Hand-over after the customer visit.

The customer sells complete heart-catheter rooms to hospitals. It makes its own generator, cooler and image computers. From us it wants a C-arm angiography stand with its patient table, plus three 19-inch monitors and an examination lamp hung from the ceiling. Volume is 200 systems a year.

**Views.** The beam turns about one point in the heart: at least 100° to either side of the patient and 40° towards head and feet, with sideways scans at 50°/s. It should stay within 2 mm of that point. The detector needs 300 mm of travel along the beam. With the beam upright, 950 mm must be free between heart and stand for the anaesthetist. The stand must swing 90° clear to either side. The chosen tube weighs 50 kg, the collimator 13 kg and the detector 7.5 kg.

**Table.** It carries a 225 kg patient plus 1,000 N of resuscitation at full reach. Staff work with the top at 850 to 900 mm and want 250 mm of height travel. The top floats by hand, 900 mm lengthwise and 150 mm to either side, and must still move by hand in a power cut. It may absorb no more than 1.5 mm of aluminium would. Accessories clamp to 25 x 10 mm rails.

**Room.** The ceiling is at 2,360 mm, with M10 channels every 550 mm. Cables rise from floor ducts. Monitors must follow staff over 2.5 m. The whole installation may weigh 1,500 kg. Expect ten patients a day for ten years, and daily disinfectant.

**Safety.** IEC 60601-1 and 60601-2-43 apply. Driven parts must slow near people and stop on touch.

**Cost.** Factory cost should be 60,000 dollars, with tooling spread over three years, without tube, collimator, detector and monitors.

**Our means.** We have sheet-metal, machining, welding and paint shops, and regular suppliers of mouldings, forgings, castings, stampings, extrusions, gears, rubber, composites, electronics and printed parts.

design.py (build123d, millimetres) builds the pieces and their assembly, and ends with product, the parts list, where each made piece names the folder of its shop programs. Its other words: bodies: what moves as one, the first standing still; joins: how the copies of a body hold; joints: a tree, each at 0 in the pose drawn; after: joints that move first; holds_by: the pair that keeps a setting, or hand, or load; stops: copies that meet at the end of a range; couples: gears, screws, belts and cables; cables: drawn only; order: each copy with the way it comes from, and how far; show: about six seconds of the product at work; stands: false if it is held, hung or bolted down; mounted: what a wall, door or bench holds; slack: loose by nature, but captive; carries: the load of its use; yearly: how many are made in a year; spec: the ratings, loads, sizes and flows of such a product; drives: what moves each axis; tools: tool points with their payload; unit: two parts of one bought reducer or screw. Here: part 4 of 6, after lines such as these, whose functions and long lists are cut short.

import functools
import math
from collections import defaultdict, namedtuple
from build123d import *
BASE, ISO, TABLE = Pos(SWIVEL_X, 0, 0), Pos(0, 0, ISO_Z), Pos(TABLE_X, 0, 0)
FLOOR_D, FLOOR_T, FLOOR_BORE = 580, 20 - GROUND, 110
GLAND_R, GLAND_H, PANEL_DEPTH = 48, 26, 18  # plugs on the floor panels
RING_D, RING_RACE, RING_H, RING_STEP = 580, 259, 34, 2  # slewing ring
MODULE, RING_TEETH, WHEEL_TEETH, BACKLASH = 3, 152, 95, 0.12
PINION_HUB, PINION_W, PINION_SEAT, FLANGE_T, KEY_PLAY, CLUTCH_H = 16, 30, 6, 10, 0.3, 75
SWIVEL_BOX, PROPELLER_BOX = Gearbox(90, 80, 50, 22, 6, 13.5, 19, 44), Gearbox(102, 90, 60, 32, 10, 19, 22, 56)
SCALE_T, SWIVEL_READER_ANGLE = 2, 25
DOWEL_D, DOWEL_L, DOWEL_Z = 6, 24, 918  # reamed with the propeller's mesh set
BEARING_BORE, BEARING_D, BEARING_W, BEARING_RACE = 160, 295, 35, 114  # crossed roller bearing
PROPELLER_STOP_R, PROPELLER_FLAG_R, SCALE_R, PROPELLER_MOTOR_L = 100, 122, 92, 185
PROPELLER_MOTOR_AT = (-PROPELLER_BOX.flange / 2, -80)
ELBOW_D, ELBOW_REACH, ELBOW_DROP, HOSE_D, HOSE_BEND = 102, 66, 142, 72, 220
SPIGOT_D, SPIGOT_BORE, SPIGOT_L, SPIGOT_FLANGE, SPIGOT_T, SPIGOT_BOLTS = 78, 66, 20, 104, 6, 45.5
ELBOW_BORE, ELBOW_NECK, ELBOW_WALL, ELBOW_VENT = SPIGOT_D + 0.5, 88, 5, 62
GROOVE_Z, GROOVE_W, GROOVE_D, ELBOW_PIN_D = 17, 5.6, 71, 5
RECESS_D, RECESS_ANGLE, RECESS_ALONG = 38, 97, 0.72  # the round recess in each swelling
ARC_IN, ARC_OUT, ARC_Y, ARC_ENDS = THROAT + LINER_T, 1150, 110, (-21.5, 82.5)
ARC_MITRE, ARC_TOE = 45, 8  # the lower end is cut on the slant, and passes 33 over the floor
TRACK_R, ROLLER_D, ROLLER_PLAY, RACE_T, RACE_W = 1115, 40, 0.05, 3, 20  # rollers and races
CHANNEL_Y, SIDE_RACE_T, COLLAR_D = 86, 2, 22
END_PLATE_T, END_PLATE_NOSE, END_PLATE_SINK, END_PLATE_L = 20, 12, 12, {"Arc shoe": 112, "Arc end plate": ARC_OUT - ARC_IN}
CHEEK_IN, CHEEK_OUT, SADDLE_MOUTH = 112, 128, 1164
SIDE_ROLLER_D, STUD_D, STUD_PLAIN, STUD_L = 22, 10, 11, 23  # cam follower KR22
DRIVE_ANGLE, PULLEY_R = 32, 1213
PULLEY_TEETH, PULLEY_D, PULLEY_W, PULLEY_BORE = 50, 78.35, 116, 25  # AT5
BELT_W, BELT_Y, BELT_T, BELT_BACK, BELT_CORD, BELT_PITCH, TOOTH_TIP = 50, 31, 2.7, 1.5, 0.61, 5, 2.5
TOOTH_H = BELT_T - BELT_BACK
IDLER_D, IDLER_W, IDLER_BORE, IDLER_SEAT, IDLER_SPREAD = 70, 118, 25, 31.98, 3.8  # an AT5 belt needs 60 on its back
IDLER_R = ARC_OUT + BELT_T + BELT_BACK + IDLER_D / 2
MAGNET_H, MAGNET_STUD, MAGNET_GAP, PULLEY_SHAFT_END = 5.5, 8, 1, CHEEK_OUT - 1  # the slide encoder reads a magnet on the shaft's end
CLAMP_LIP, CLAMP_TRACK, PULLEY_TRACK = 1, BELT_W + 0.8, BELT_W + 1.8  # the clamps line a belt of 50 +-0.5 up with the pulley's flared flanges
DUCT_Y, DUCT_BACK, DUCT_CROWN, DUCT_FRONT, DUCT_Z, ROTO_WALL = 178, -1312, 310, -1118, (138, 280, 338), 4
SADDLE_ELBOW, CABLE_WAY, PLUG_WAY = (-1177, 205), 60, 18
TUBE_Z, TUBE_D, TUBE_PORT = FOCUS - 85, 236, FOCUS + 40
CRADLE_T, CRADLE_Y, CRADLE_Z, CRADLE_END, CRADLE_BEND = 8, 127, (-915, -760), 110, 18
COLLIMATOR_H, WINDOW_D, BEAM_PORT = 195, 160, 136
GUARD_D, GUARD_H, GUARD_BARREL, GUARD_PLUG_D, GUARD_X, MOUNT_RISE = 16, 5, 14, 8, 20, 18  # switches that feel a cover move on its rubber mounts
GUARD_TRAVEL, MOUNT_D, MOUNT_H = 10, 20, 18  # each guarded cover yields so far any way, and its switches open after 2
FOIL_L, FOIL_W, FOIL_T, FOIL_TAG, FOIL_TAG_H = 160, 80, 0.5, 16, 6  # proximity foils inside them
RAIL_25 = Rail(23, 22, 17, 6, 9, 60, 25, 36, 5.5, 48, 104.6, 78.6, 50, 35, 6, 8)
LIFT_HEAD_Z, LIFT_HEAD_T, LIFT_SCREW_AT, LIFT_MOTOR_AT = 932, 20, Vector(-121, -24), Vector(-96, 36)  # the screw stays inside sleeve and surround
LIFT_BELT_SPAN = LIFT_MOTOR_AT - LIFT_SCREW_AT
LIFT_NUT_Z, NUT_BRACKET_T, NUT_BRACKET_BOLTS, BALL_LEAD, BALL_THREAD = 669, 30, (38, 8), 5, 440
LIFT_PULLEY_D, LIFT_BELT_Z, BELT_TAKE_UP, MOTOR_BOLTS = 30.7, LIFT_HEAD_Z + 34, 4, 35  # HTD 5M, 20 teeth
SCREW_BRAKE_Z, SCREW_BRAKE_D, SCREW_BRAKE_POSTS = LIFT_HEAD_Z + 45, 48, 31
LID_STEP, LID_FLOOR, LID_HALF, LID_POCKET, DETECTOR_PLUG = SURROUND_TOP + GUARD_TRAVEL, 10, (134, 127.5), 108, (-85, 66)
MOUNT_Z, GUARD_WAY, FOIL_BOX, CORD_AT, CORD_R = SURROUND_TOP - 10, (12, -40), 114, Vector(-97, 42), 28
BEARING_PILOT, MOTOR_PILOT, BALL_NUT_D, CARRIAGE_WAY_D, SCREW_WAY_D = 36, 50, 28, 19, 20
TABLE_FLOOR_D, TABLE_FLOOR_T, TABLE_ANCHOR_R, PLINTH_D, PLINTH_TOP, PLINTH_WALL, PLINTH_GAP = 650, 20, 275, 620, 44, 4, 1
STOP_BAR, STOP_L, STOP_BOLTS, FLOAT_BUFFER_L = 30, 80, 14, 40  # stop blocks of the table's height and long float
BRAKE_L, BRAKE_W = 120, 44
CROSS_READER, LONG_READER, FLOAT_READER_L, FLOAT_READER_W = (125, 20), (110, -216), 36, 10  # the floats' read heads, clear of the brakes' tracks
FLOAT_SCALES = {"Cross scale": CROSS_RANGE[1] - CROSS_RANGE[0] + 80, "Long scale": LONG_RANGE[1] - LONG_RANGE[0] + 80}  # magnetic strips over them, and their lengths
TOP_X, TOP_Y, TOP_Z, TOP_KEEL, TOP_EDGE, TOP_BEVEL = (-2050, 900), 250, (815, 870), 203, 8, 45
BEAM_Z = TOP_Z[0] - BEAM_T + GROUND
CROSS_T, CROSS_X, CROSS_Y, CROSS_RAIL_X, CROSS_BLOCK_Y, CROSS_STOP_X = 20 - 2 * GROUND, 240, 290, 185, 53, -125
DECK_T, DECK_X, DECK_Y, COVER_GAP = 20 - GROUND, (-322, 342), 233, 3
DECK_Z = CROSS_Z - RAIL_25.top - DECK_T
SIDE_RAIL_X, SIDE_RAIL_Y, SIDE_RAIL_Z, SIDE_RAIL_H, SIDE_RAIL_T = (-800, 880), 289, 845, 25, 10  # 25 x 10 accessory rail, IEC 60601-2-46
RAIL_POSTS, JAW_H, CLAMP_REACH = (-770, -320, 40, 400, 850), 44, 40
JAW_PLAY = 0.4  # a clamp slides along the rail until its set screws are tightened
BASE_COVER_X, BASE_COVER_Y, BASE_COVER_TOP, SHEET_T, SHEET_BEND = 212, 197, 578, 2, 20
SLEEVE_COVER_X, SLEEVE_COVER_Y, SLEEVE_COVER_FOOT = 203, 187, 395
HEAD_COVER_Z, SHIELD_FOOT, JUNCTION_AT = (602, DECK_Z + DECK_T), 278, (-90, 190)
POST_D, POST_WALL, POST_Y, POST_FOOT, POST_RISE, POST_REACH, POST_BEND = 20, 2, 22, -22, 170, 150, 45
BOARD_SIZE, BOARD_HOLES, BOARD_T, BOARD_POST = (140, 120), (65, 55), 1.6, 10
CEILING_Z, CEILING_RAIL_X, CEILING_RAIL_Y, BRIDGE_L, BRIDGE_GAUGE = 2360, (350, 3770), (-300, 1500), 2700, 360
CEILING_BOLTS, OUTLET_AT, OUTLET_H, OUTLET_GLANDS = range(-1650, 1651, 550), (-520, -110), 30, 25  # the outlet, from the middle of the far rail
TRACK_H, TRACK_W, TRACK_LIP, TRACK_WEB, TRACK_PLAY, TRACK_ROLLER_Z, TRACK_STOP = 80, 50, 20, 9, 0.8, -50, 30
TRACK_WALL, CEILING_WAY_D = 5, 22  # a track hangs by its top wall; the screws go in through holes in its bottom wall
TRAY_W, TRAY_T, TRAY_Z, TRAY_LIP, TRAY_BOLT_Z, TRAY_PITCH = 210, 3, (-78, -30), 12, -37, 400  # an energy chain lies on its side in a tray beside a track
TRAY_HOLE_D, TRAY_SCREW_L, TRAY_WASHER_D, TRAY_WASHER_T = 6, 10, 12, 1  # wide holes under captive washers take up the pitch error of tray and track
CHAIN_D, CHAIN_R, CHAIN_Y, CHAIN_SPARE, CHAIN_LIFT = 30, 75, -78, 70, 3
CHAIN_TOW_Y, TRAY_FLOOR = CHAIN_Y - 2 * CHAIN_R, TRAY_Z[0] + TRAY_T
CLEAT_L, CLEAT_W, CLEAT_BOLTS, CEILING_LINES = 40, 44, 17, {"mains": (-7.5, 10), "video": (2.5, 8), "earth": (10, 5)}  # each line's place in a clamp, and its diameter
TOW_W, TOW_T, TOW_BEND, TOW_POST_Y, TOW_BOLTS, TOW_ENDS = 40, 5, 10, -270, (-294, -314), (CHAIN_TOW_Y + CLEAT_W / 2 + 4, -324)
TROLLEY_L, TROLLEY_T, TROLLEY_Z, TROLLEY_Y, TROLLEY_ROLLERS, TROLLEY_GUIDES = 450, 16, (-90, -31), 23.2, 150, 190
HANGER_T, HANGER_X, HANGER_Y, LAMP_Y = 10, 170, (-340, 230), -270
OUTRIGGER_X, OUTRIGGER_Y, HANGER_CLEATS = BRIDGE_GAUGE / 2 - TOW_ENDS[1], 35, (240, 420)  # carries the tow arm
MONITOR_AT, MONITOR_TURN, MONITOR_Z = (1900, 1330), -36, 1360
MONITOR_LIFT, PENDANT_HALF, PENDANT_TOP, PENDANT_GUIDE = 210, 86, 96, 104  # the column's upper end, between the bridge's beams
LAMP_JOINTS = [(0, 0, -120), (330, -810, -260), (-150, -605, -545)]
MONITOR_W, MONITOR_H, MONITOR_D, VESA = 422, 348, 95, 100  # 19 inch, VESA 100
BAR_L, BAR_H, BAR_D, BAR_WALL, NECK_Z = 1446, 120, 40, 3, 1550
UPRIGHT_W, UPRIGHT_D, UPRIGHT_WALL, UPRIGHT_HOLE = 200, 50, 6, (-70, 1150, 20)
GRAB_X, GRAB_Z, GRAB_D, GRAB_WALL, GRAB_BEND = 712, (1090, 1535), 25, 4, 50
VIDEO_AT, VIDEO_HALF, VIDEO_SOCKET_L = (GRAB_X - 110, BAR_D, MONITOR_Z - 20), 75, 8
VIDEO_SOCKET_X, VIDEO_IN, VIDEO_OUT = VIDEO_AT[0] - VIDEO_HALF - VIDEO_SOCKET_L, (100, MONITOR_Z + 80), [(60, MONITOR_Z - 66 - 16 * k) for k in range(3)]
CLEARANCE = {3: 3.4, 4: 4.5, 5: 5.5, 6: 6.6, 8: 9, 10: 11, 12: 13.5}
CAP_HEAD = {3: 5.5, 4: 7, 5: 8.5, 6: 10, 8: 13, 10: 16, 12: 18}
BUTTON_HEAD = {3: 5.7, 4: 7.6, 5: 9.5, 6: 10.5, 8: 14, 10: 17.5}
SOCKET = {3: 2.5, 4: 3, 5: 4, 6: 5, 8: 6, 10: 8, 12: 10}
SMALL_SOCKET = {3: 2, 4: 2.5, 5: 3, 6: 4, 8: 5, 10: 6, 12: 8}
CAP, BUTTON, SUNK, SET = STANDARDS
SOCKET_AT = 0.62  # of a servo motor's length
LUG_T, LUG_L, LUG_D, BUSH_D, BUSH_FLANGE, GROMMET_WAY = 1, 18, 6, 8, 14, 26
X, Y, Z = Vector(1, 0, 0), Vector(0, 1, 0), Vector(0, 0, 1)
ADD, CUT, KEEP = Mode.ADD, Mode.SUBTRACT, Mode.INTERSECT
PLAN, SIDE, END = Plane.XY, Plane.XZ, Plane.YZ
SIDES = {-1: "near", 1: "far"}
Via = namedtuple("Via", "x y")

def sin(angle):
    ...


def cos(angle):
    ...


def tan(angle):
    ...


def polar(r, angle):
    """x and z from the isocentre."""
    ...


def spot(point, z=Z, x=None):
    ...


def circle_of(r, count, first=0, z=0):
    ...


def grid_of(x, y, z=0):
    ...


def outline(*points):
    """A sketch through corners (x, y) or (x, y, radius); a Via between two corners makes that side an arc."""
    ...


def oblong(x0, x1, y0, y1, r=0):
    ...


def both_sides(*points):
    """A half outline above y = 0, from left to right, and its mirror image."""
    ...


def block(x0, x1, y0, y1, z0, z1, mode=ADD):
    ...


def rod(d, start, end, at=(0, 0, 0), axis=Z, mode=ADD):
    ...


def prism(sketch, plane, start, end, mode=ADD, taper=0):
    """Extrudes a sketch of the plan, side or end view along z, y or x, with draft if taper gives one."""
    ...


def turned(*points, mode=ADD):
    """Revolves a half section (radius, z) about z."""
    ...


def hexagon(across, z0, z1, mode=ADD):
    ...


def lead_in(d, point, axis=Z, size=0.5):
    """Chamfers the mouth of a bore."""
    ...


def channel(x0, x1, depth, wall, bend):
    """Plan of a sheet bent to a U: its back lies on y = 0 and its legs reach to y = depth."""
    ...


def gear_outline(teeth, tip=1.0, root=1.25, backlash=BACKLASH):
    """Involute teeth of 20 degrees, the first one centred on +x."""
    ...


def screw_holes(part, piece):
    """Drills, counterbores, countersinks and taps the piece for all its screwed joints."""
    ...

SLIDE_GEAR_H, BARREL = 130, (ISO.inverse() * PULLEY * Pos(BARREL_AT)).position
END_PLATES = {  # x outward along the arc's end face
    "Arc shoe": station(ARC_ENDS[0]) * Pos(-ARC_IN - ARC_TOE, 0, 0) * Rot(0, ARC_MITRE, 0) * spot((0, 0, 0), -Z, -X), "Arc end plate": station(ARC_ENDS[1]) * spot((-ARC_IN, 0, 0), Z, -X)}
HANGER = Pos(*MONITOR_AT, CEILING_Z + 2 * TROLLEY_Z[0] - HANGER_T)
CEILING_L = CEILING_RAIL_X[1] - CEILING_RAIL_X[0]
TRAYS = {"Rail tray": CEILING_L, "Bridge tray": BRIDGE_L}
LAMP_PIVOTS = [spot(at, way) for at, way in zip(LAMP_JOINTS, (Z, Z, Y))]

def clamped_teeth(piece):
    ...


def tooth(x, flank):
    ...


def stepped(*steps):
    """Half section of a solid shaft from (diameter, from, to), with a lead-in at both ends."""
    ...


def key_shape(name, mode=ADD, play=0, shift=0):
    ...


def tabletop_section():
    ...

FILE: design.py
def sheet_cover(piece, x0, x1, depth, z0, z1):
    with BuildPart() as cover:
        prism(channel(x0, x1, depth - 0.5, SHEET_T, SHEET_BEND), PLAN, z0, z1)
        if piece == "Base cover near":
            rod(CABLE_WAY, x1 - 5, x1, (0, BASE_COVER_Y + JUNCTION_AT[0], JUNCTION_AT[1]), X, CUT)  # cable way to the junction box
        screw_holes(cover, piece)
    return cover.part


def make_base_cover_near():
    return sheet_cover("Base cover near", -BASE_COVER_X, BASE_COVER_X, BASE_COVER_Y, PLINTH_TOP + 1, BASE_COVER_TOP)


def make_base_cover_far():
    return sheet_cover("Base cover far", -BASE_COVER_X, BASE_COVER_X, BASE_COVER_Y, PLINTH_TOP + 1, BASE_COVER_TOP)


def make_sleeve_cover_near():
    return sheet_cover("Sleeve cover near", -SLEEVE_COVER_X, SLEEVE_COVER_X, SLEEVE_COVER_Y, SLEEVE_COVER_FOOT, DECK_Z - 1)


def make_sleeve_cover_far():
    return sheet_cover("Sleeve cover far", -SLEEVE_COVER_X, SLEEVE_COVER_X, SLEEVE_COVER_Y, SLEEVE_COVER_FOOT, DECK_Z - 1)


def make_carriage_cover():
    return sheet_cover("Carriage cover", -CROSS_X - 3, CROSS_X + 3, CROSS_Y + SHEET_T, HEAD_COVER_Z[1] + COVER_GAP, BEAM_Z - STOP_BAR - COVER_GAP)


def head_cover(side):
    x0, x1 = DECK_X[0] - 3, DECK_X[1] + 3
    low, top = HEAD_COVER_Z
    with BuildPart() as cover:
        prism(channel(x0, x1, DECK_Y + SHEET_T - 0.5, SHEET_T, SHEET_BEND), PLAN, low, top)
        prism(outline((-150, low), (-75, SHIELD_FOOT, 25), (55, SHIELD_FOOT, 25), (235, 515, 25), (315, 515, 15), (315, low)), SIDE, 0, SHEET_T)  # the shield down the column's side
        if side > 0:
            mirror(about=Plane.XZ, mode=Mode.REPLACE)
        screw_holes(cover, f"Head cover {SIDES[side]}")
    return cover.part


def make_head_cover_near():
    return head_cover(-1)


def make_head_cover_far():
    return head_cover(1)


def make_base_shield():
    with BuildPart() as shield:
        prism(outline((-168, PLINTH_TOP + 4, 6), (-26, SHIELD_FOOT - 30, 12), (48, SHIELD_FOOT - 30, 12), (48, PLINTH_TOP + 4, 6)), SIDE, -SHEET_T / 2, SHEET_T / 2)
    return shield.part


def plinth_form(wall=0):
    with BuildPart() as form:
        turned((0, TABLE_FLOOR_T + PLINTH_GAP), (PLINTH_D / 2 - wall, TABLE_FLOOR_T + PLINTH_GAP), (PLINTH_D / 2 - wall - (PLINTH_TOP - wall - TABLE_FLOOR_T) * tan(10), PLINTH_TOP - wall, 12 - wall), (0, PLINTH_TOP - wall))
    return form.part


def plinth_window():
    return oblong(6 - BASE_COVER_X, BASE_COVER_X - 6, 6 - BASE_COVER_Y, BASE_COVER_Y - 6, SHEET_BEND)


def make_plinth():  # one of two halves, which come off sideways
    with BuildPart() as plinth:
        add(plinth_form())
        add(plinth_form(PLINTH_WALL), mode=CUT)
        prism(plinth_window(), PLAN, 0, 100, CUT)
        split(bisect_by=SIDE, keep=Keep.BOTTOM)
        screw_holes(plinth, "Plinth")
    return plinth.part


def make_side_rail():
    half = (SIDE_RAIL_X[1] - SIDE_RAIL_X[0]) / 2
    with BuildPart() as rail:
        block(-half, half, -SIDE_RAIL_H / 2, SIDE_RAIL_H / 2, 0, SIDE_RAIL_T)
        screw_holes(rail, "Side rail")
    return rail.part


def rail_jaw(way, reach):
    """Section of a clamp round the accessory rail, whose outer face lies on y = 0."""
    h, t, top = SIDE_RAIL_H / 2, SIDE_RAIL_T + JAW_PLAY, JAW_H / 2
    return [(way * y, z) for y, z in ((reach, -top), (reach, top), (-t - 6, top), (-t - 6, 9), (-t, 9), (-t, h), (0, h), (0, -h - JAW_PLAY), (-t, -h - JAW_PLAY), (-t, -9), (-t - 6, -9), (-t - 6, -top))]


def make_screen_clamp():
    with BuildPart() as clamp:
        prism(outline(*rail_jaw(1, CLAMP_REACH)), END, -30, 30)
        rod(POST_D + 0.1, -30, 30, (0, POST_Y, 0), mode=CUT)
        screw_holes(clamp, "Screen clamp")
    return clamp.part


def screen_post_corners():
    return [(0, POST_FOOT), (0, POST_RISE - 80), (POST_REACH, POST_RISE - 80), (POST_REACH, POST_RISE + 30)]


def make_screen_post():
    with BuildPart() as post:
        bent_tube(screen_post_corners(), POST_D, POST_WALL, POST_BEND)
    return post.part


# ================================================================ monitor suspension
def track_section():
    """A box with a roller channel on its inner side, and the hollow in it."""
    high, low = TRACK_ROLLER_Z + ROLLER_D / 2 + TRACK_PLAY, TRACK_ROLLER_Z - ROLLER_D / 2 - ROLLER_PLAY
    shape = [(-TRACK_W, 0), (0, 0), (0, high + 12), (TRACK_LIP, high + 12), (TRACK_LIP, high), (0, high), (0, low), (TRACK_LIP, low), (TRACK_LIP, -TRACK_H), (-TRACK_W, -TRACK_H)]
    return shape, [(4 - TRACK_W, -TRACK_WALL), (-TRACK_WEB, -TRACK_WALL), (-TRACK_WEB, TRACK_WALL - TRACK_H), (4 - TRACK_W, TRACK_WALL - TRACK_H)]


def roller_track(piece, length):
    with BuildPart() as beam:
        for points, mode in zip(track_section(), (ADD, CUT)):
            prism(outline(*points), END, -length / 2, length / 2, mode)
        if piece == "Ceiling rail":
            with Locations(*[spot((x, -TRACK_W / 2, -TRACK_H), -Z) for x in CEILING_BOLTS]):
                CounterBoreHole(CLEARANCE[10] / 2, CEILING_WAY_D / 2, TRACK_H - TRACK_WALL)  # M10 cap screws with washers go into the ceiling's channels
        screw_holes(beam, piece)
    return beam.part


def make_ceiling_rail():
    return roller_track("Ceiling rail", CEILING_L)


def make_bridge_beam():
    return roller_track("Bridge beam", BRIDGE_L)


def tray_section():
    (low, top), inner, outer = TRAY_Z, -TRACK_W, -TRACK_W - TRAY_W
    return [(inner, top), (inner, low), (outer, low), (outer, low + TRAY_LIP), (outer + TRAY_T, low + TRAY_LIP), (outer + TRAY_T, TRAY_FLOOR), (inner - TRAY_T, TRAY_FLOOR), (inner - TRAY_T, top)]


def chain_tray(piece):
    with BuildPart() as tray:
        prism(outline(*tray_section()), END, -TRAYS[piece] / 2, TRAYS[piece] / 2)
        screw_holes(tray, piece)
    return tray.part


def make_rail_tray():
    return chain_tray("Rail tray")


def make_bridge_tray():
    return chain_tray("Bridge tray")


def tow_arm_corners():
    """y and z along the middle of the bar."""
    high, low = TRAY_FLOOR + CHAIN_LIFT + CHAIN_D + TOW_T / 2, TROLLEY_Z[0] + TOW_T / 2
    return [(TOW_ENDS[0], high), (TOW_POST_Y, high), (TOW_POST_Y, low), (TOW_ENDS[1], low)]


def make_tow_arm():
    tip, knee, heel, toe = tow_arm_corners()
    face = lambda s: [(y - s * TOW_T / 2 * bent, z + s * TOW_T / 2, *[TOW_BEND + TOW_T * (s == outside)] * bent) for (y, z), bent, outside in ((tip, 0, 0), (knee, 1, 1), (heel, 1, -1), (toe, 0, 0))]
    with BuildPart() as arm:
        prism(outline(*face(1), *face(-1)[::-1]), END, -TOW_W / 2, TOW_W / 2)
        screw_holes(arm, "Tow arm")
    return arm.part


def make_trolley():
    with BuildPart() as trolley:
        block(-TROLLEY_L / 2, TROLLEY_L / 2, 0, TROLLEY_T, *TROLLEY_Z)
        for s in SIDES:
            rod(COLLAR_D, 0, TROLLEY_T, (s * TROLLEY_ROLLERS, 0, TRACK_ROLLER_Z), Y, CUT)  # for the rollers' eccentric collars, H7
            rod(STUD_D, -STUD_PLAIN - 1, 0, (s * TROLLEY_GUIDES, TROLLEY_T / 2, TROLLEY_Z[1]), mode=CUT)  # for the shank of a KR22, H7
        screw_holes(trolley, "Trolley")
    return trolley.part


def pendant_plan(less=0):
    half = PENDANT_HALF - less
    return oblong(-half, half, -half, half, 28 - less)


def make_hanger_plate():
    with BuildPart() as plate:
        near, far = HANGER_Y
        outrigger = [(HANGER_X, -OUTRIGGER_Y, 20), (OUTRIGGER_X, -OUTRIGGER_Y, 10), (OUTRIGGER_X, OUTRIGGER_Y, 10), (HANGER_X, OUTRIGGER_Y, 20)]
        prism(outline((-HANGER_X, near, 20), (HANGER_X, near, 20), *outrigger, (HANGER_X, far, 20), (-HANGER_X, far, 20)), PLAN, 0, HANGER_T)
        prism(pendant_plan(-2), PLAN, 0, HANGER_T, CUT)
        rod(PLUG_WAY, 0, HANGER_T, (0, LAMP_Y, 0), mode=CUT)
        screw_holes(plate, "Hanger plate")
    return plate.part

def make_monitor_upright():
    with BuildPart() as upright:
        block(-UPRIGHT_W / 2, UPRIGHT_W / 2, BAR_D, BAR_D + UPRIGHT_D, GRAB_Z[0] + 30, NECK_Z + 80)
        block(UPRIGHT_WALL - UPRIGHT_W / 2, UPRIGHT_W / 2 - UPRIGHT_WALL, BAR_D + UPRIGHT_WALL, BAR_D + UPRIGHT_D, 0, CEILING_Z, CUT)
        for x, z, _ in grid_of(VESA / 2, VESA / 2):
            rod(12, BAR_D, BAR_D + UPRIGHT_WALL, (x, 0, MONITOR_Z + z), Y, CUT)  # way in for the middle monitor's screws
        x, z, d = UPRIGHT_HOLE
        rod(d, BAR_D, BAR_D + UPRIGHT_WALL, (x, 0, z), Y, CUT)
        screw_holes(upright, "Monitor upright")
    return upright.part


def make_monitor_bar():
    with BuildPart() as bar:
        for wall, mode in ((0, ADD), (BAR_WALL, CUT)):
            block(-BAR_L / 2, BAR_L / 2, wall, BAR_D - wall, MONITOR_Z - BAR_H / 2 + wall, MONITOR_Z + BAR_H / 2 - wall, mode)
        screw_holes(bar, "Monitor bar")
    return bar.part


def grab_frame_corners():
    half = [(GRAB_X - 72, GRAB_Z[1]), (GRAB_X, GRAB_Z[1]), (GRAB_X, GRAB_Z[0])]
    return half + [(-x, z) for x, z in half[::-1]]


def bent_tube(corners, d, wall, bend):
    with BuildLine(Plane.XZ, mode=Mode.PRIVATE) as path:
        FilletPolyline(*corners, radius=bend)
    section = Face(Wire.make_circle(d / 2), [Wire.make_circle(d / 2 - wall)])
    sweep(Plane(path.wire() @ 0, z_dir=path.wire() % 0) * section, path.wire())


def make_grab_frame():
    with BuildPart() as frame:
        bent_tube(grab_frame_corners(), GRAB_D, GRAB_WALL, GRAB_BEND)
        screw_holes(frame, "Grab frame")
    return frame.part


def make_interface_board():
    with BuildPart() as board:
        prism(oblong(-BOARD_SIZE[0] / 2, BOARD_SIZE[0] / 2, -BOARD_SIZE[1] / 2, BOARD_SIZE[1] / 2), PLAN, 0, BOARD_T)
        with Locations(*grid_of(*BOARD_HOLES)):
            Hole(1.6)
    return board.part


# ================================================================ bought parts, to their outer sizes
def make_screw(kind, d, length):
    r, tip = d / 2, min(0.12 * d, 0.6)
    shank = [(0, -length), (r - tip, -length), (r, tip - length)]
    with BuildPart() as screw:
        if kind == CAP:
            top, head = d, CAP_HEAD[d] / 2
            turned(*shank, (r, 0), (head, 0), (head, 0.9 * d), (head - 0.1 * d, d), (0, d))
        elif kind == BUTTON:
            top, head = 0.55 * d, BUTTON_HEAD[d] / 2
            turned(*shank, (r, 0), (head, 0), (head, 0.08 * d), Via(0.78 * head, 0.37 * d), (0.5 * head, top), (0, top))
        elif kind == SUNK:
            top = 0
            turned(*shank, (r, -0.62 * d), (1.12 * d, 0), (0, 0))
        else:
            top = 0
            turned(*shank, (r, 0), (0, 0))
        hexagon(SOCKET[d] if kind == CAP else r if kind == SET else SMALL_SOCKET[d], top - 0.4 * d, top, CUT)
    return screw.part


def make_washer_screw():
    with BuildPart() as screw:
        rod(TRAY_WASHER_D, 0, TRAY_WASHER_T)
        add(Pos(0, 0, TRAY_WASHER_T) * make_screw(BUTTON, 4, TRAY_SCREW_L))
    return screw.part


def make_nut(d, across, height):
    with BuildPart() as nut:
        hexagon(across, 0, height)
        rod(d, 0, height, mode=CUT)
    return nut.part


def make_ring(bore, d, z0, z1):
    with BuildPart() as ring:
        rod(d, z0, z1)
        rod(bore, z0, z1, mode=CUT)
    return ring.part


def make_standoff(height, d=5):
    with BuildPart() as post:
        hexagon({3: 5.5, 5: 8}[d], 0, height)
        rod(d, {3: -6, 5: -8}[d], 0)
        rod(d, height - 7, height, mode=CUT)
    return post.part


def make_buffer(d, height, stud, length):
    with BuildPart() as buffer:
        rod(d, 0, height)
        rod(stud, -length, 0)
    return buffer.part


def make_dowel_pin():
    with BuildPart() as pin:
        turned(*stepped((DOWEL_D + 0.01, 0, DOWEL_L)))
    return pin.part


def make_flanged_bush():
    with BuildPart() as bush:
        rod(BUSH_D, 0, ROTO_WALL)
        rod(BUSH_FLANGE, ROTO_WALL, ROTO_WALL + 1)
        rod(6.2, 0, ROTO_WALL + 1, mode=CUT)
    return bush.part


def make_elbow_pin():
    r = ELBOW_PIN_D / 2 + 0.02  # over its grooves
    with BuildPart() as pin:
        turned((0, -8), (r - 0.5, -8), (r, -7), (r, 0), (4.4, 0), Via(2.8, 2.2), (0, 3))
    return pin.part


def make_hose_gland():
    r, seat = HOSE_D / 2, ELBOW_BORE / 2
    with BuildPart() as gland:
        turned((r, -ELBOW_WALL - 4), (seat - 1, -ELBOW_WALL - 4), (seat + 0.8, -ELBOW_WALL - 0.1), (seat, -ELBOW_WALL - 0.1), (seat, 0), (seat + 3, 0), (seat + 1, 5), (r, 5))
    return gland.part


def make_grommet(way):
    with BuildPart() as ring:
        rod(way + 0.4, -8, 0)
        rod(way + 5, 0, 2)
        rod(way - 4, -8, 2, mode=CUT)
    return ring.part


def make_recess_cup():
    r = RECESS_D / 2 + 0.2  # over its ribs
    with BuildPart() as cup:
        turned((0, -14), (r - 1, -14), (r, -8), (r, 0), (r + 2, 0), (r + 1, 1), (r - 2, 1), (r - 3, -12), (0, -12))
    return cup.part


def make_screw_cap():
    with BuildPart() as cap:
        turned((5.5, 0), (12, 0), (12, 5, 3), (0, 5), (0, 3.5), (5.5, 3.5))
    return cap.part


def make_vent_eyelet():
    with BuildPart() as eyelet:
        turned((0, 0), (8, 0), (8, 2, 1), (5, 2), (5, 0.5), (0, 0.5))
        with Locations((0, 0, 0), *circle_of(3, 6)):
            Hole(1)
    return eyelet.part


def make_drape_stud():
    with BuildPart() as stud:
        turned((0, -8), (2.5, -8), (2.5, 0), (4, 0), (4, 2), (7, 2), (7, 5, 2), (0, 5))
    return stud.part


def make_cover_mount():
    with BuildPart() as mount:
        turned((0, -8), (2.5, -8), (2.5, 0), (MOUNT_D / 2, 0), (MOUNT_D / 2, 1), (5, GUARD_TRAVEL + 1), (5, MOUNT_H), (2.5, MOUNT_H), (2.5, MOUNT_H - 7), (0, MOUNT_H - 7))
    return mount.part


def make_guard_switch():
    with BuildPart() as switch:
        turned(*stepped((12, -GUARD_BARREL, 0), (GUARD_D, 0, GUARD_H), (3, GUARD_H, MOUNT_H - 0.5)))
    return switch.part


def make_guard_plug():
    """Sits in the cover and takes the switch's spring rod along."""
    r = GUARD_PLUG_D / 2 + 0.2  # over its ribs
    with BuildPart() as plug:
        turned((1.5, -6.5), (r - 1, -6.5), (r, -4), (r, 0), (6, 0), (5, 1.5), (0, 1.5), (0, -3), (1.5, -3))
    return plug.part


def make_guard_foil():
    with BuildPart() as foil:
        prism(oblong(-126, 126, -126, 126, 18), PLAN, 0, 1)
        prism(oblong(-102, 102, -102, 102, 4), PLAN, 0, 1, CUT)
        block(FOIL_BOX - 8, FOIL_BOX + 8, -20, 20, 1, 11)
    return foil.part


def make_tube_foil():
    with BuildPart() as foil:
        prism(oblong(-FOIL_L / 2, FOIL_L / 2, -FOIL_W / 2, FOIL_W / 2, 8), PLAN, 0, FOIL_T)
        block(FOIL_L / 2 - FOIL_TAG, FOIL_L / 2, -FOIL_TAG / 2, FOIL_TAG / 2, FOIL_T, FOIL_TAG_H)
    return foil.part


def make_earth_lug():
    with BuildPart() as lug:
        rod(10, 0, LUG_T)
        block(0, 10, -2.5, 2.5, 0, LUG_T)
        rod(LUG_D - 0.4, 8, LUG_L, (0, 0, LUG_D / 2), X)
        rod(5.3, 0, LUG_T, mode=CUT)
    return lug.part


def make_barrel_sensor(length):
    with BuildPart() as sensor:
        rod(12, -length, 0)
        hexagon(17, 0, 4)
        rod(10.5, 4, 10)
    return sensor.part


def race_groove(r, z0, z1):
    middle = (z0 + z1) / 2
    return [(r, z0), (r, middle - 7), (r + 5, middle), (r, middle + 7), (r, z1)]


def make_slewing_ring_inner():
    with BuildPart() as ring:
        tips = MODULE * (RING_TEETH / 2 - 0.8)
        turned((tips, 0), *race_groove(RING_RACE, 0, RING_H + RING_STEP)[:-1], (RING_RACE, RING_H), (tips, RING_H))
        screw_holes(ring, "Slewing ring inner")
        prism(gear_outline(RING_TEETH, 1.25, 0.9, -BACKLASH), PLAN, -1, RING_H + 1, CUT)
    return ring.part


def make_slewing_ring_outer():
    with BuildPart() as ring:
        r = RING_RACE + 0.04
        turned((r, RING_STEP), *race_groove(r, 0, RING_H + RING_STEP)[1:], (RING_D / 2, RING_H + RING_STEP), (RING_D / 2, RING_STEP))
        screw_holes(ring, "Slewing ring outer")
    return ring.part


def make_propeller_bearing_inner():
    with BuildPart() as ring:
        r = BEARING_BORE / 2
        turned((r, 0), *race_groove(BEARING_RACE, 0, BEARING_W), (r + 1.5, BEARING_W), (r, BEARING_W - 1.5))
        screw_holes(ring, "Propeller bearing inner")
    return ring.part


def make_propeller_bearing_outer():
    with BuildPart() as ring:
        r = BEARING_D / 2 - 0.01
        turned(*race_groove(BEARING_RACE + 0.04, 0, BEARING_W), (r, BEARING_W), (r, 0.5), (r - 0.5, 0))
        screw_holes(ring, "Propeller bearing outer")
    return ring.part


def servo(size, length):
    """A servo motor behind z = 0: stator, spring brake, encoder cap, and on +x the keyed socket for power, brake and encoder."""
    h = size / 2
    with BuildPart() as motor:
        for z0, z1, cut in ((0, 0.5, 0.36), (0.5, 0.52, 0.5), (0.52, 0.8, 0.36)):
            prism(both_sides((-h, h - cut * size), (cut * size - h - 1, h), (h - cut * size + 1, h), (h, h - cut * size)) if cut < 0.5 else Face(Wire.make_circle(h - 2)), PLAN, -z0 * length, -z1 * length)
        rod(size - 6, -length, -0.8 * length)
        rod(16, 0, h + 10, (0, 0, -SOCKET_AT * length), X)
    return motor.part


def gearbox_flange(box, t=FLANGE_T):
    h = box.flange / 2
    prism(oblong(-h, h, -h, h, 8), PLAN, -t, 0)
    rod(box.pilot - 0.04, 0, 3)


def shaft_room(box):
    collar, neck = box.shaft / 2 + 9.05, box.shaft / 2 + 3.03
    turned((0, -32.05), (collar, -32.05), (collar, -11.95), (neck, -11.95), (neck, 3), (0, 3), mode=CUT)


def make_swivel_drive():
    with BuildPart() as drive:
        gearbox_flange(SWIVEL_BOX)
        rod(80, -105, -FLANGE_T)
        add(Pos(0, 0, -105) * Rot(0, 0, 90) * servo(60, 135))
        shaft_room(SWIVEL_BOX)
        screw_holes(drive, "Swivel drive")
    return drive.part


def make_swivel_clutch():
    with BuildPart() as clutch:
        gearbox_flange(SWIVEL_BOX, CLUTCH_H)
        rod(12, 0, SWIVEL_BOX.flange / 2 + 10, (0, 0, -CLUTCH_H / 2), X)
        shaft_room(SWIVEL_BOX)
        rod(SWIVEL_BOX.shaft + 18.1, PINION_SEAT - CLUTCH_H - 0.05, -30, mode=CUT)
        rod(SWIVEL_BOX.shaft + 8, -CLUTCH_H, -30, mode=CUT)
        rod(SWIVEL_BOX.pilot, -CLUTCH_H, 3.5 - CLUTCH_H, mode=CUT)
        screw_holes(clutch, "Swivel clutch")
    return clutch.part


def make_swivel_clutch_shaft():  # both halves as one, engaged
    box = SWIVEL_BOX
    with BuildPart() as shaft:
        add(make_drive_shaft(box))
        rod(box.shaft + 18, PINION_SEAT - CLUTCH_H, -30)
        rod(box.shaft, -CLUTCH_H, 52 - CLUTCH_H, mode=CUT)
        block(0, box.key_top + KEY_PLAY, -box.key_w / 2, box.key_w / 2, -CLUTCH_H, 52 - CLUTCH_H, CUT)
    return shaft.part


def make_propeller_drive():
    h, (x, z) = PROPELLER_BOX.flange / 2, PROPELLER_MOTOR_AT
    with BuildPart() as drive:
        gearbox_flange(PROPELLER_BOX)
        rod(2 * h - 4, z + h, -FLANGE_T)
        prism(oblong(-h, h, -h, h, 6), PLAN, z - h, z + h)
        add(spot((x, 0, z), X, -Y) * servo(80, PROPELLER_MOTOR_L))
        shaft_room(PROPELLER_BOX)
        screw_holes(drive, "Propeller drive")
    return drive.part


def make_drive_shaft(box):
    with BuildPart() as shaft:
        turned(*stepped((box.shaft + 18, -32, -12), (box.shaft + 6, -12, PINION_SEAT), (box.shaft - 0.02, PINION_SEAT, 50)))
        block(0, box.key_top, 0.02 - box.key_w / 2, box.key_w / 2 - 0.02, PINION_SEAT + 2, 46)
    return shaft.part


def make_slide_drive():
    with BuildPart() as drive:
        prism(oblong(-52, 52, -30, 57, 8), PLAN, 0, FLANGE_T)
        rod(41.96, -2, 0)
        rod(58, FLANGE_T, 54)
        prism(oblong(-36, 36, -36, 36, 6), PLAN, 54, SLIDE_GEAR_H)
        add(spot((-36, 0, 92), X, -Z) * servo(60, 170))
        turned((0, -2), (17, -2), (17, 44.95), (20.03, 44.95), (20.03, 105.05), (0, 105.05), mode=CUT)
        screw_holes(drive, "Slide drive")
    return drive.part


def make_slide_drive_shaft():
    with BuildPart() as shaft:
        add(make_ring(20.02, 40, 45, 105))
        block(0, 12.8, -3, 3, 45, 105, CUT)
    return shaft.part


def make_key(name):
    with BuildPart() as key:
        key_shape(name, play=0.02)
    return key.part


def make_slide_pulley():
    w, r, rim, flare = PULLEY_W / 2, PULLEY_D / 2 + 0.5, 42, 0.4
    inner, outer = (BELT_Y + s * PULLEY_TRACK / 2 for s in SIDES)
    with BuildPart() as pulley:
        rod(PULLEY_D, -w, w)
        with PolarLocations(PULLEY_D / 2, PULLEY_TEETH):
            Box(2 * TOOTH_H, TOOTH_TIP + 0.7, PULLEY_W, mode=CUT)
        turned((0, -inner), (r, -inner), (rim, flare - inner), (rim, inner - flare), (r, inner), (0, inner))
        for s in SIDES:
            turned((0, s * outer), (r, s * outer), (rim, s * (outer + flare)), (rim, s * (w + 1.5)), (0, s * (w + 1.5)))
        rod(PULLEY_BORE + 25, -w - 15, -w)
        rod(PULLEY_BORE, -PULLEY_W, PULLEY_W, mode=CUT)
        block(0, 15.8, -4, 4, -PULLEY_W, PULLEY_W, CUT)
        screw_holes(pulley, "Slide pulley")
    return pulley.part


def make_slide_encoder():
    with BuildPart() as encoder:
        prism(oblong(-37, 37, -22, 22, 18), PLAN, 0, 4)
        rod(38, 4, 17)
        add(make_ring(35, 41.96, -2, 0))
        rod(14, 0, PULLEY_SHAFT_END + MAGNET_H + MAGNET_GAP - CHEEK_OUT, mode=CUT)
        screw_holes(encoder, "Slide encoder")
    return encoder.part


def make_encoder_magnet():
    with BuildPart() as magnet:
        hexagon(10, 0, MAGNET_H)
        rod(6, -MAGNET_STUD, 0)
    return magnet.part


def belt_end(piece):
    """Tooth side and back of a belt in side view, from its tip under the clamp and round the nose to the arc."""
    frame, t, n, teeth = ISO.inverse() * END_PLATES[piece], END_PLATE_T, END_PLATE_NOSE, clamped_teeth(piece)
    x, tip, heel = END_PLATE_L[piece] - n, teeth[0] - BELT_PITCH, teeth[-1] + BELT_PITCH
    seen = lambda u, v: tuple((frame * Pos(u, 0, v)).position)[::2]
    centre, lower = seen(x, t - n), piece == "Arc shoe"
    leave = math.degrees(math.atan2(centre[1], -centre[0]) + math.acos((ARC_OUT - n) / math.hypot(*centre)) * (1 if lower else -1))
    turn = 90 - ARC_MITRE + leave - ARC_ENDS[0] if lower else 90
    wrap = lambda more: [seen(x, t + more), Via(*seen(x + (n + more) * sin(turn / 2), t - n + (n + more) * cos(turn / 2))), seen(x + (n + more) * sin(turn), t - n + (n + more) * cos(turn)), polar(ARC_OUT + more, leave)]
    return [seen(tip, t), *[seen(*p) for u in teeth for p in tooth(u, 25)], *wrap(0)], [seen(tip, t + BELT_BACK), seen(heel, t + BELT_BACK), *wrap(BELT_T)]


def make_slide_belt():  # only the teeth under the clamps are drawn
    """The run that lies on the arc's back, teeth down, and turns over both end plates."""
    (low_teeth, low_back), (high_teeth, high_back) = (belt_end(piece) for piece in END_PLATES)
    with BuildPart() as belt:
        prism(outline(*low_teeth, Via(*polar(ARC_OUT, DRIVE_ANGLE)), *high_teeth[::-1], *high_back, Via(*polar(ARC_OUT + BELT_T, DRIVE_ANGLE)), *low_back[::-1]), SIDE, -BELT_W / 2, BELT_W / 2)
    return belt.part


def make_slide_belt_loop():
    """The stretch of the same belt that is lifted off the arc: under one idler, over the pulley, under the other."""
    u, v = IDLER_R * cos(IDLER_SPREAD), IDLER_R * sin(IDLER_SPREAD)
    apart = math.hypot(PULLEY_R - u, v)
    leave = math.degrees(math.atan2(v, u - PULLEY_R) - math.acos((PULLEY_D / 2 + BELT_BACK + IDLER_D / 2) / apart))

    def face_of(lift):
        big, wheel, idler = ARC_OUT + BELT_T + lift, PULLEY_D / 2 + lift, IDLER_D / 2 + BELT_BACK - lift
        on_idler = lambda a: (u - idler * cos(a), v - idler * sin(a))
        half = [(big * cos(IDLER_SPREAD + 1.5), big * sin(IDLER_SPREAD + 1.5)), Via(big * cos(IDLER_SPREAD + 0.7), big * sin(IDLER_SPREAD + 0.7)), on_idler(IDLER_SPREAD), Via(*on_idler(leave / 2)), on_idler(leave), (PULLEY_R + wheel * cos(leave), wheel * sin(leave))]
        return [*half, Via(PULLEY_R + wheel, 0), *[Via(p.x, -p.y) if isinstance(p, Via) else (p[0], -p[1]) for p in half[::-1]]]

    with BuildPart() as loop:
        prism(Rot(0, 0, 180) * outline(*face_of(0), *face_of(BELT_BACK)[::-1]), SIDE, -BELT_W / 2, BELT_W / 2)
    return loop.part


def make_load_roller():  # one solid, with its eccentric collar drawn on centre
    with BuildPart() as roller:
        turned(*stepped((18, -34, -15), (COLLAR_D - 0.02, -15, 0), (32, 0, 2), (ROLLER_D, 2, 22)))
    return roller.part


def make_side_roller():
    with BuildPart() as roller:
        turned(*stepped((STUD_D, -STUD_L, 0), (15, 0, 1), (SIDE_ROLLER_D, 1, 13)))
        hexagon(5, 9, 13, CUT)
    return roller.part


def rail_section(size, play=0):
    w, n, h = size.w / 2 + play, size.waist / 2 + play, size.h
    half = [(w, -play), (w, 0.45 * h + play), (n, 0.58 * h + play), (n, 0.68 * h - play), (w, 0.8 * h - play), (w, h + play)]
    return outline(*half, *[(-y, z) for y, z in half[::-1]])


def make_rail(piece, size, length):
    with BuildPart() as rail:
        prism(rail_section(size), END, -length / 2, length / 2)
        screw_holes(rail, piece)
    return rail.part


def make_rail_block(piece, size):
    with BuildPart() as runner:
        block(-size.steel_l / 2, size.steel_l / 2, -size.block_w / 2, size.block_w / 2, size.gap, size.top)
        block(-size.block_l / 2, size.block_l / 2, 0.5 - size.block_w / 2, size.block_w / 2 - 0.5, size.gap, size.top - 1.2)
        prism(rail_section(size, 0.04), END, -size.block_l / 2, size.block_l / 2, CUT)
        screw_holes(runner, piece)
    return runner.part


def make_ball_screw():
    with BuildPart() as screw:
        turned(*stepped((16, -FLANGE_T - BALL_THREAD, -FLANGE_T), (12, -FLANGE_T, 26), (10, 26, 66)))
        for z in (LIFT_BELT_Z, SCREW_BRAKE_Z + 10):
            key_shape("Lift key", CUT, shift=z - LIFT_HEAD_Z)
    return screw.part


def make_ball_nut():
    with BuildPart() as nut:
        rod(48, -FLANGE_T, 0)
        block(-20, 20, -30, 30, -FLANGE_T, 0, KEEP)
        rod(BALL_NUT_D - 0.02, 0, 40)
        rod(BALL_NUT_D - 2, 40, 50)  # safety nut
        rod(16, -FLANGE_T, 50, mode=CUT)
        screw_holes(nut, "Ball nut")
    return nut.part


def make_screw_bearing():
    with BuildPart() as unit:
        prism(oblong(-22, 22, -22, 22, 5), PLAN, -FLANGE_T, 0)
        rod(35.98, 0, 17)
        turned((0, -FLANGE_T), (9.03, -FLANGE_T), (9.03, -5.03), (11.03, -5.03), (11.03, 13.03), (9.03, 13.03), (9.03, 17), (0, 17), mode=CUT)
        screw_holes(unit, "Screw bearing")
    return unit.part


def make_screw_bearing_sleeve():
    with BuildPart() as sleeve:
        turned((6, -FLANGE_T), (9, -FLANGE_T), (9, -5), (11, -5), (11, 13), (9, 13), (9, 26), (6, 26))
    return sleeve.part


def make_lift_motor():
    with BuildPart() as motor:
        prism(oblong(-30, 30, -30, 30, 4), PLAN, -7, 0)
        rod(MOTOR_PILOT - 0.03, 0, 3)
        add(Pos(0, 0, -7) * Rot(0, 0, 180) * servo(60, 125))
        turned((0, -30.05), (12.05, -30.05), (12.05, -9.95), (5.03, -9.95), (5.03, 3), (0, 3), mode=CUT)
        screw_holes(motor, "Lift motor")
    return motor.part


def make_lift_motor_shaft():
    with BuildPart() as shaft:
        turned(*stepped((24, -30, -10), (10, -10, 44)))
        key_shape("Lift key", CUT, shift=LIFT_BELT_Z - LIFT_HEAD_Z)
    return shaft.part


def keyed_bore(z0, z1):
    rod(10, z0, z1, mode=CUT)
    block(0, 6.4, -1.5, 1.5, z0, z1, CUT)  # DIN 6885 3 x 3


def make_screw_brake():
    with BuildPart() as brake:
        rod(SCREW_BRAKE_D, 0, 30)
        prism(oblong(-SCREW_BRAKE_POSTS - 7, SCREW_BRAKE_POSTS + 7, -8, 8, 6), PLAN, 0, 4)
        turned((0, 0), (9.03, 0), (9.03, 5.97), (19.03, 5.97), (19.03, 10.03), (9.03, 10.03), (9.03, 24), (0, 24), mode=CUT)
        screw_holes(brake, "Screw brake")
    return brake.part


def make_screw_brake_hub():
    with BuildPart() as hub:
        turned(*stepped((18, 1, 6), (38, 6, 10), (18, 10, 20)))
        keyed_bore(0, 20)
    return hub.part


def make_lift_pulley():
    with BuildPart() as pulley:
        rod(LIFT_PULLEY_D, -6, 6)
        with Locations(*circle_of(LIFT_PULLEY_D / 2 - 0.5, 20)):
            Cylinder(1.5, 12, mode=CUT)
        for s in SIDES:
            rod(36, s * 6, s * 8)
        keyed_bore(-8, 8)
        screw_holes(pulley, "Lift pulley")
    return pulley.part


def make_lift_belt():
    with BuildPart() as belt:
        with BuildSketch():
            SlotCenterToCenter(LIFT_BELT_SPAN.length, LIFT_PULLEY_D + 3.4)
            SlotCenterToCenter(LIFT_BELT_SPAN.length, LIFT_PULLEY_D, mode=CUT)
        extrude(amount=4.5, both=True)
    return belt.part


def make_x_ray_tube():
    r, port = TUBE_D / 2, TUBE_PORT - TUBE_Z
    with BuildPart() as tube:
        revolve(outline((-200, 0), (-200, 76, 8), (-125, 76), (-100, r, 10), (105, r, 10), (130, 76), (250, 76), (250, 70), (268, 70, 8), (268, 0)), Axis.X)
        block(-85, 92, -CRADLE_Y + CRADLE_T, CRADLE_Y - CRADLE_T, -36, 36)
        block(-98, 98, -62, 62, 60, port)
        for x in (-150, 160):
            rod(156, x, x + 14, axis=X)  # clamp bands
        for s in SIDES:
            rod(44, -225, -200, (0, s * 28, 24), X)  # high-voltage sockets
            rod(16, -220, -200, (0, s * 22, -18), X)  # oil nipples
        rod(16, -215, -200, (0, 0, 6), X)  # socket of the anode's motor
        screw_holes(tube, "X ray tube")
    return tube.part


def make_collimator():
    with BuildPart() as collimator:
        prism(oblong(-98, 98, -80, 80, 8), PLAN, 0, FLANGE_T)
        prism(oblong(-78, 78, -80, 80, 10), PLAN, FLANGE_T, COLLIMATOR_H)
        rod(18, -92, -78, (0, 0, 70), X)
        screw_holes(collimator, "Collimator")
    return collimator.part


def make_slab(piece, half, z0, z1):
    with BuildPart() as slab:
        prism(oblong(-half, half, -half, half, 8), PLAN, z0, z1)
        screw_holes(slab, piece)
    return slab.part


def make_flat_detector():
    with BuildPart() as detector:
        prism(oblong(-110, 110, -126, 126, 10), PLAN, -8, 0)
        prism(oblong(-110, 110, -110, 110, 10), PLAN, -80, -8)
        rod(20, 0, 14, (*DETECTOR_PLUG, 0))
        screw_holes(detector, "Flat detector")
    return detector.part


def floor_panel(piece, bore=0):
    with BuildPart() as panel:
        rod(150, 0, 4)
        rod(FLOOR_BORE - 4, -PANEL_DEPTH, 0)
        for at in circle_of(GLAND_R, 8, 22.5):
            rod(20, 4, GLAND_H, at)
        if bore:
            rod(bore, -PANEL_DEPTH, 4, mode=CUT)
            lead_in(bore, (0, 0, 4), size=3)
        screw_holes(panel, piece)
    return panel.part


def make_floor_connector():
    return floor_panel("Floor connector")


def make_floor_inlet():
    return floor_panel("Floor inlet", SPIGOT_BORE)


def make_table_drive():
    with BuildPart() as drive:
        prism(oblong(-65, 65, -42, 42, 8), PLAN, 0, FLANGE_T)
        prism(oblong(-42, 42, -42, 42, 8), PLAN, FLANGE_T, 95)
        add(spot((0, 42, 60), -Y, Z) * servo(60, 140))
        turned((0, 39.95), (28.05, 39.95), (28.05, 80.05), (15.04, 80.05), (15.04, 95), (0, 95), mode=CUT)
        screw_holes(drive, "Table drive")
    return drive.part


def make_table_screw():
    with BuildPart() as screw:
        turned(*stepped((56, 40, 80), (30, 80, 545)))
    return screw.part


def make_table_nut():
    with BuildPart() as nut:
        turned((15, -38), (22, -38), (22, -18), (19, -18), (19, -14), (38, -14), (38, 0), (22.5, 0), (22.5, 32), (15, 32))
        screw_holes(nut, "Table nut")
    return nut.part


def make_tabletop():  # laminated by a maker of X-ray tabletops; skins, foam and inserts are drawn as one
    x, (low, top) = TOP_X[0], TOP_Z
    with BuildPart() as tabletop:
        prism(outline(*tabletop_section()), END, *TOP_X)
        prism(outline((x, top), (x + (top - low) * tan(TOP_BEVEL), low), (x, low)), SIDE, -300, 300, CUT)
        screw_holes(tabletop, "Tabletop")
    return tabletop.part


def make_float_reader():
    with BuildPart() as reader:
        block(-FLOAT_READER_L / 2, FLOAT_READER_L / 2, -FLOAT_READER_W / 2, FLOAT_READER_W / 2, 0, RAIL_25.top - SCALE_T - 1)
        screw_holes(reader, "Float reader")
    return reader.part


def make_float_scale(piece):
    with BuildPart() as scale:
        block(-FLOAT_SCALES[piece] / 2, FLOAT_SCALES[piece] / 2, -5, 5, 0, SCALE_T)
    return scale.part


def make_float_brake():
    with BuildPart() as brake:
        prism(oblong(-BRAKE_L / 2, BRAKE_L / 2, -BRAKE_W / 2, BRAKE_W / 2, 4), PLAN, 0, RAIL_25.top - 0.02)
        screw_holes(brake, "Float brake")
    return brake.part


def rail_desk(half, depth, drop):
    """A sloping case that hangs outside the near rail."""
    with BuildPart() as desk:
        prism(outline((-8, 8), (-depth, 8 - drop), (-depth, -30 - drop), (-8, -48)), END, -half, half)
        fillet(desk.edges(), 9)
        prism(outline(*rail_jaw(-1, 14)), END, -min(half - 10, 60), min(half - 10, 60))
    return desk.part, spot((0, -(depth + 8) / 2, 8 - drop / 2), Vector(0, -drop, depth - 8), X)


def make_control_module():
    case, top = rail_desk(100, 125, 22)
    with BuildPart() as module:
        add(case)
        with Locations(top):
            with Locations(*[(x, y) for x in range(-72, 73, 29) for y in (14, 36)]):
                Cylinder(8, 5)
            with Locations((-50, -24), (50, -24)):
                Cone(19, 4, 36)
                with Locations((0, 0, 25)):
                    Sphere(11)
        screw_holes(module, "Control module")
    return module.part


def make_stop_button():
    case, top = rail_desk(32, 85, 14)
    with BuildPart() as button:
        add(case)
        add(top * Solid.revolve(SIDE * outline((0, -2), (13, -2), (13, 14), (20, 14), (20, 26, 7), (0, 26)), 360, Axis.Z))
        screw_holes(button, "Stop button")
    return button.part


def make_review_console():
    case, top = rail_desk(160, 215, 40)
    with BuildPart() as console:
        add(case)
        with Locations(top):
            with Locations((0, 18)):
                Box(220, 120, 4, mode=CUT)
            with Locations(*[(x, -70) for x in range(-100, 101, 40)]):
                Cylinder(10, 5)
        screw_holes(console, "Review console")
    return console.part


def make_touch_screen():
    with BuildPart() as screen:
        with Locations(Pos(0, -8, 82) * Rot(-20, 0, 0)):
            Box(270, 38, 200)
            fillet(screen.edges(), 12)
            with Locations((0, -19, 0)):
                Box(228, 4, 160, mode=CUT)
            with Locations((120, -19, 0)):
                Box(6, 4, 24)  # standby key
        rod(34, 0, 60)
        rod(POST_D, -40, 30, mode=CUT)
        screw_holes(screen, "Touch screen")
    return screen.part


def make_junction_box():
    with BuildPart() as box:
        prism(oblong(-70, 70, -110, 230, 14), PLAN, 0, 290)
        fillet(box.edges().group_by(Axis.Z)[-1], 12)
        for z in (190, 245):
            rod(26, -84, -70, (0, 150, z), X)
        screw_holes(box, "Junction box")
    return box.part


def make_foot_switch():
    with BuildPart() as switch:
        prism(oblong(-150, 150, -80, 80, 20), PLAN, 0, 14)
        for x in (-135, -40, 55):
            prism(outline((-70, 14), (70, 14), (70, 26, 6), (-70, 48, 10)), END, x, x + 80)
        bent_tube([(-143, 5), (-143, 170), (143, 170), (143, 5)], 10, 2, 50)  # carrying hoop
    return switch.part


PENDANT_DROP = NECK_Z + 172 - HANGER.position.Z


def flutes(less, z0, z1):
    with PolarLocations(PENDANT_HALF - less, 4), Locations(*[(0, y, (z0 + z1) / 2) for y in (-36, 36)]):
        Box(4, 10, z1 - z0, mode=CUT)


def make_ceiling_column():
    mouth = PENDANT_DROP / 2
    with BuildPart() as column:
        prism(pendant_plan(), PLAN, mouth, PENDANT_TOP)
        flutes(0, mouth, 0)
        prism(oblong(-115, 115, -115, 115, 14), PLAN, -FLANGE_T, 0)
        prism(pendant_plan(7.95), PLAN, mouth, 0, CUT)
        prism(pendant_plan(3.95), PLAN, mouth + PENDANT_GUIDE - 20, mouth + PENDANT_GUIDE + MONITOR_LIFT, CUT)
        screw_holes(column, "Ceiling column")
    return column.part


def make_column_slide():
    drop, top = PENDANT_DROP, PENDANT_DROP / 2 + PENDANT_GUIDE
    with BuildPart() as slide:
        prism(pendant_plan(8), PLAN, drop, top)
        flutes(8, drop, drop / 2)
        prism(pendant_plan(4), PLAN, top - 20, top)
        turned((0, drop), (40.04, drop), (40.04, drop + 79.95), (55.04, drop + 79.95), (55.04, drop + 100.05), (0, drop + 100.05), mode=CUT)
    return slide.part


def make_column_head():
    with BuildPart() as head:
        prism(oblong(-215, 215, -120, 120, 24), PLAN, NECK_Z + 90, NECK_Z + 170)
        fillet(head.edges().group_by(Axis.Z)[-1], 10)
        prism(oblong(-150, 150, -90, BAR_D, 16), PLAN, NECK_Z, NECK_Z + 90)
        turned(*stepped((80, NECK_Z + 160, NECK_Z + 252), (110, NECK_Z + 252, NECK_Z + 272)))
        rod(24, 150, 154, (0, -25, NECK_Z + 55), X)  # plug over the brake's screw
        screw_holes(head, "Column head")
    return head.part


def make_monitor():
    with BuildPart() as monitor:
        prism(oblong(-MONITOR_W / 2, MONITOR_W / 2, -MONITOR_H / 2, MONITOR_H / 2, 6), SIDE, -MONITOR_D, -50)
        prism(oblong(-185, 185, -150, 150, 20), SIDE, -50, 0, taper=20)
        block(-188, 188, -MONITOR_D, 3 - MONITOR_D, -150, 150, CUT)
        screw_holes(monitor, "Monitor")
    return monitor.part


def make_ceiling_outlet():
    with BuildPart() as outlet:
        prism(oblong(-50, 50, -50, 50, 10), PLAN, -OUTLET_H, 0)
        for k in (-1, 0, 1):
            rod(22, 50, 70, (0, k * OUTLET_GLANDS, -OUTLET_H / 2), X)
    return outlet.part

def make_cable_clamp():
    with BuildPart() as clamp:
        Box(CLEAT_L, CLEAT_W, CHAIN_D)
        for y, d in CEILING_LINES.values():
            rod(d, -CLEAT_L / 2, CLEAT_L / 2, (0, y, 0), X, CUT)
        screw_holes(clamp, "Cable clamp")
    return clamp.part


def make_tube_plug():
    with BuildPart() as tube_plug:
        turned(*stepped((POST_D, -3, 0), (POST_D - 2 * POST_WALL + 0.5, 0, 10)))  # over its ribs
    return tube_plug.part


def make_rail_clip():
    with BuildPart() as clip:
        prism(both_sides((-40, 8, 4), (-20, 13, 10), (20, 13, 10), (40, 8, 4)), PLAN, 0, 5)
        screw_holes(clip, "Rail clip")
    return clip.part


def make_frame_knob():
    with BuildPart() as knob:
        turned((0, -6), (3, -6), (3, 0), (22, 0), (22, 10, 3), (13, 14), (14, 75, 8), (0, 75))
    return knob.part


def make_video_box():
    with BuildPart() as box:
        prism(oblong(-VIDEO_HALF, VIDEO_HALF, -170, 170, 10), PLAN, 0, 150)
        fillet(box.edges().group_by(Axis.Z)[-1], 8)
        prism(oblong(-92, 92, -60, 20, 6), PLAN, 0, 4)
        for y, z in (VIDEO_IN, *VIDEO_OUT):
            rod(14, VIDEO_HALF, VIDEO_HALF + VIDEO_SOCKET_L, (0, VIDEO_AT[2] - z, y - BAR_D), -X)
        for y, d in ((-140, 26), (80, 16), (125, 16)):  # switch and spare sockets
            rod(d, VIDEO_HALF, VIDEO_HALF + 4, (0, y, 120), X)
        screw_holes(box, "Video box")
    return box.part


def lamp_pivot(k, mode=ADD):
    """The captive pin of one of the lamp's friction joints, or its socket."""
    play = 0.04 * (mode == CUT)
    section = outline((0, -4), (8 + play, -4), (8 + play, 10 - play), (12 + play, 10 - play), (12 + play, 18 + play), (0, 18 + play))
    add(LAMP_PIVOTS[k] * Solid.revolve(SIDE * section, 360, Axis.Z), mode=mode)


def lamp_links(points, sizes):
    for a, b, d in zip(map(Vector, points), map(Vector, points[1:]), sizes):
        rod(d, 0, (b - a).length, a, (b - a).normalized())
    for at, d in zip(points[1:-1], sizes):
        with Locations(at):
            Sphere(d / 2 + 5)


def make_lamp():
    with BuildPart() as post:
        rod(116, -FLANGE_T, 0)
        rod(60, LAMP_JOINTS[0][2], 0)
        lamp_pivot(0, CUT)
        screw_holes(post, "Lamp")
    return post.part


def make_lamp_arm():
    shoulder, elbow, _ = map(Vector, LAMP_JOINTS)
    with BuildPart() as arm:
        rod(60, -66, -0.5, shoulder)
        rod(32, -90, -66, shoulder)  # end cap
        rod(54, 0, 115, elbow)
        lamp_links([shoulder - Z * 32, elbow + Z * 85], [46])
        lamp_pivot(0)
        lamp_pivot(1, CUT)
    return arm.part


def make_lamp_spring_arm():
    _, elbow, (x, y, z) = map(Vector, LAMP_JOINTS)
    with BuildPart() as arm:
        lamp_links([elbow - Z * 0.5, elbow - Z * 40, (x, y - 110, z + 135), (x, y - 110, z + 75), (x, y + 15, z + 50), (x, y + 15, z)], (44, 36, 28, 24, 22))
        rod(44, 0, 30, (x, y, z), Y)
        lamp_pivot(1)
        lamp_pivot(2, CUT)
    return arm.part


def make_lamp_head():
    x, y, z = LAMP_JOINTS[2]
    with BuildPart() as head:
        add(Pos(x, y - 128, z + 25) * Solid.revolve(SIDE * outline((0, 0), (125, 0, 16), (125, -45, 6), (104, -45), (98, -150, 14), (14, -150), (14, -250, 8), (0, -250)), 360, Axis.Z))
        rod(30, -20, -0.5, (x, y, z), Y)
        rod(26, 90, 128, (x, y - 128, z - 50), X)  # dimmer knob
        lamp_pivot(2)
    return head.part
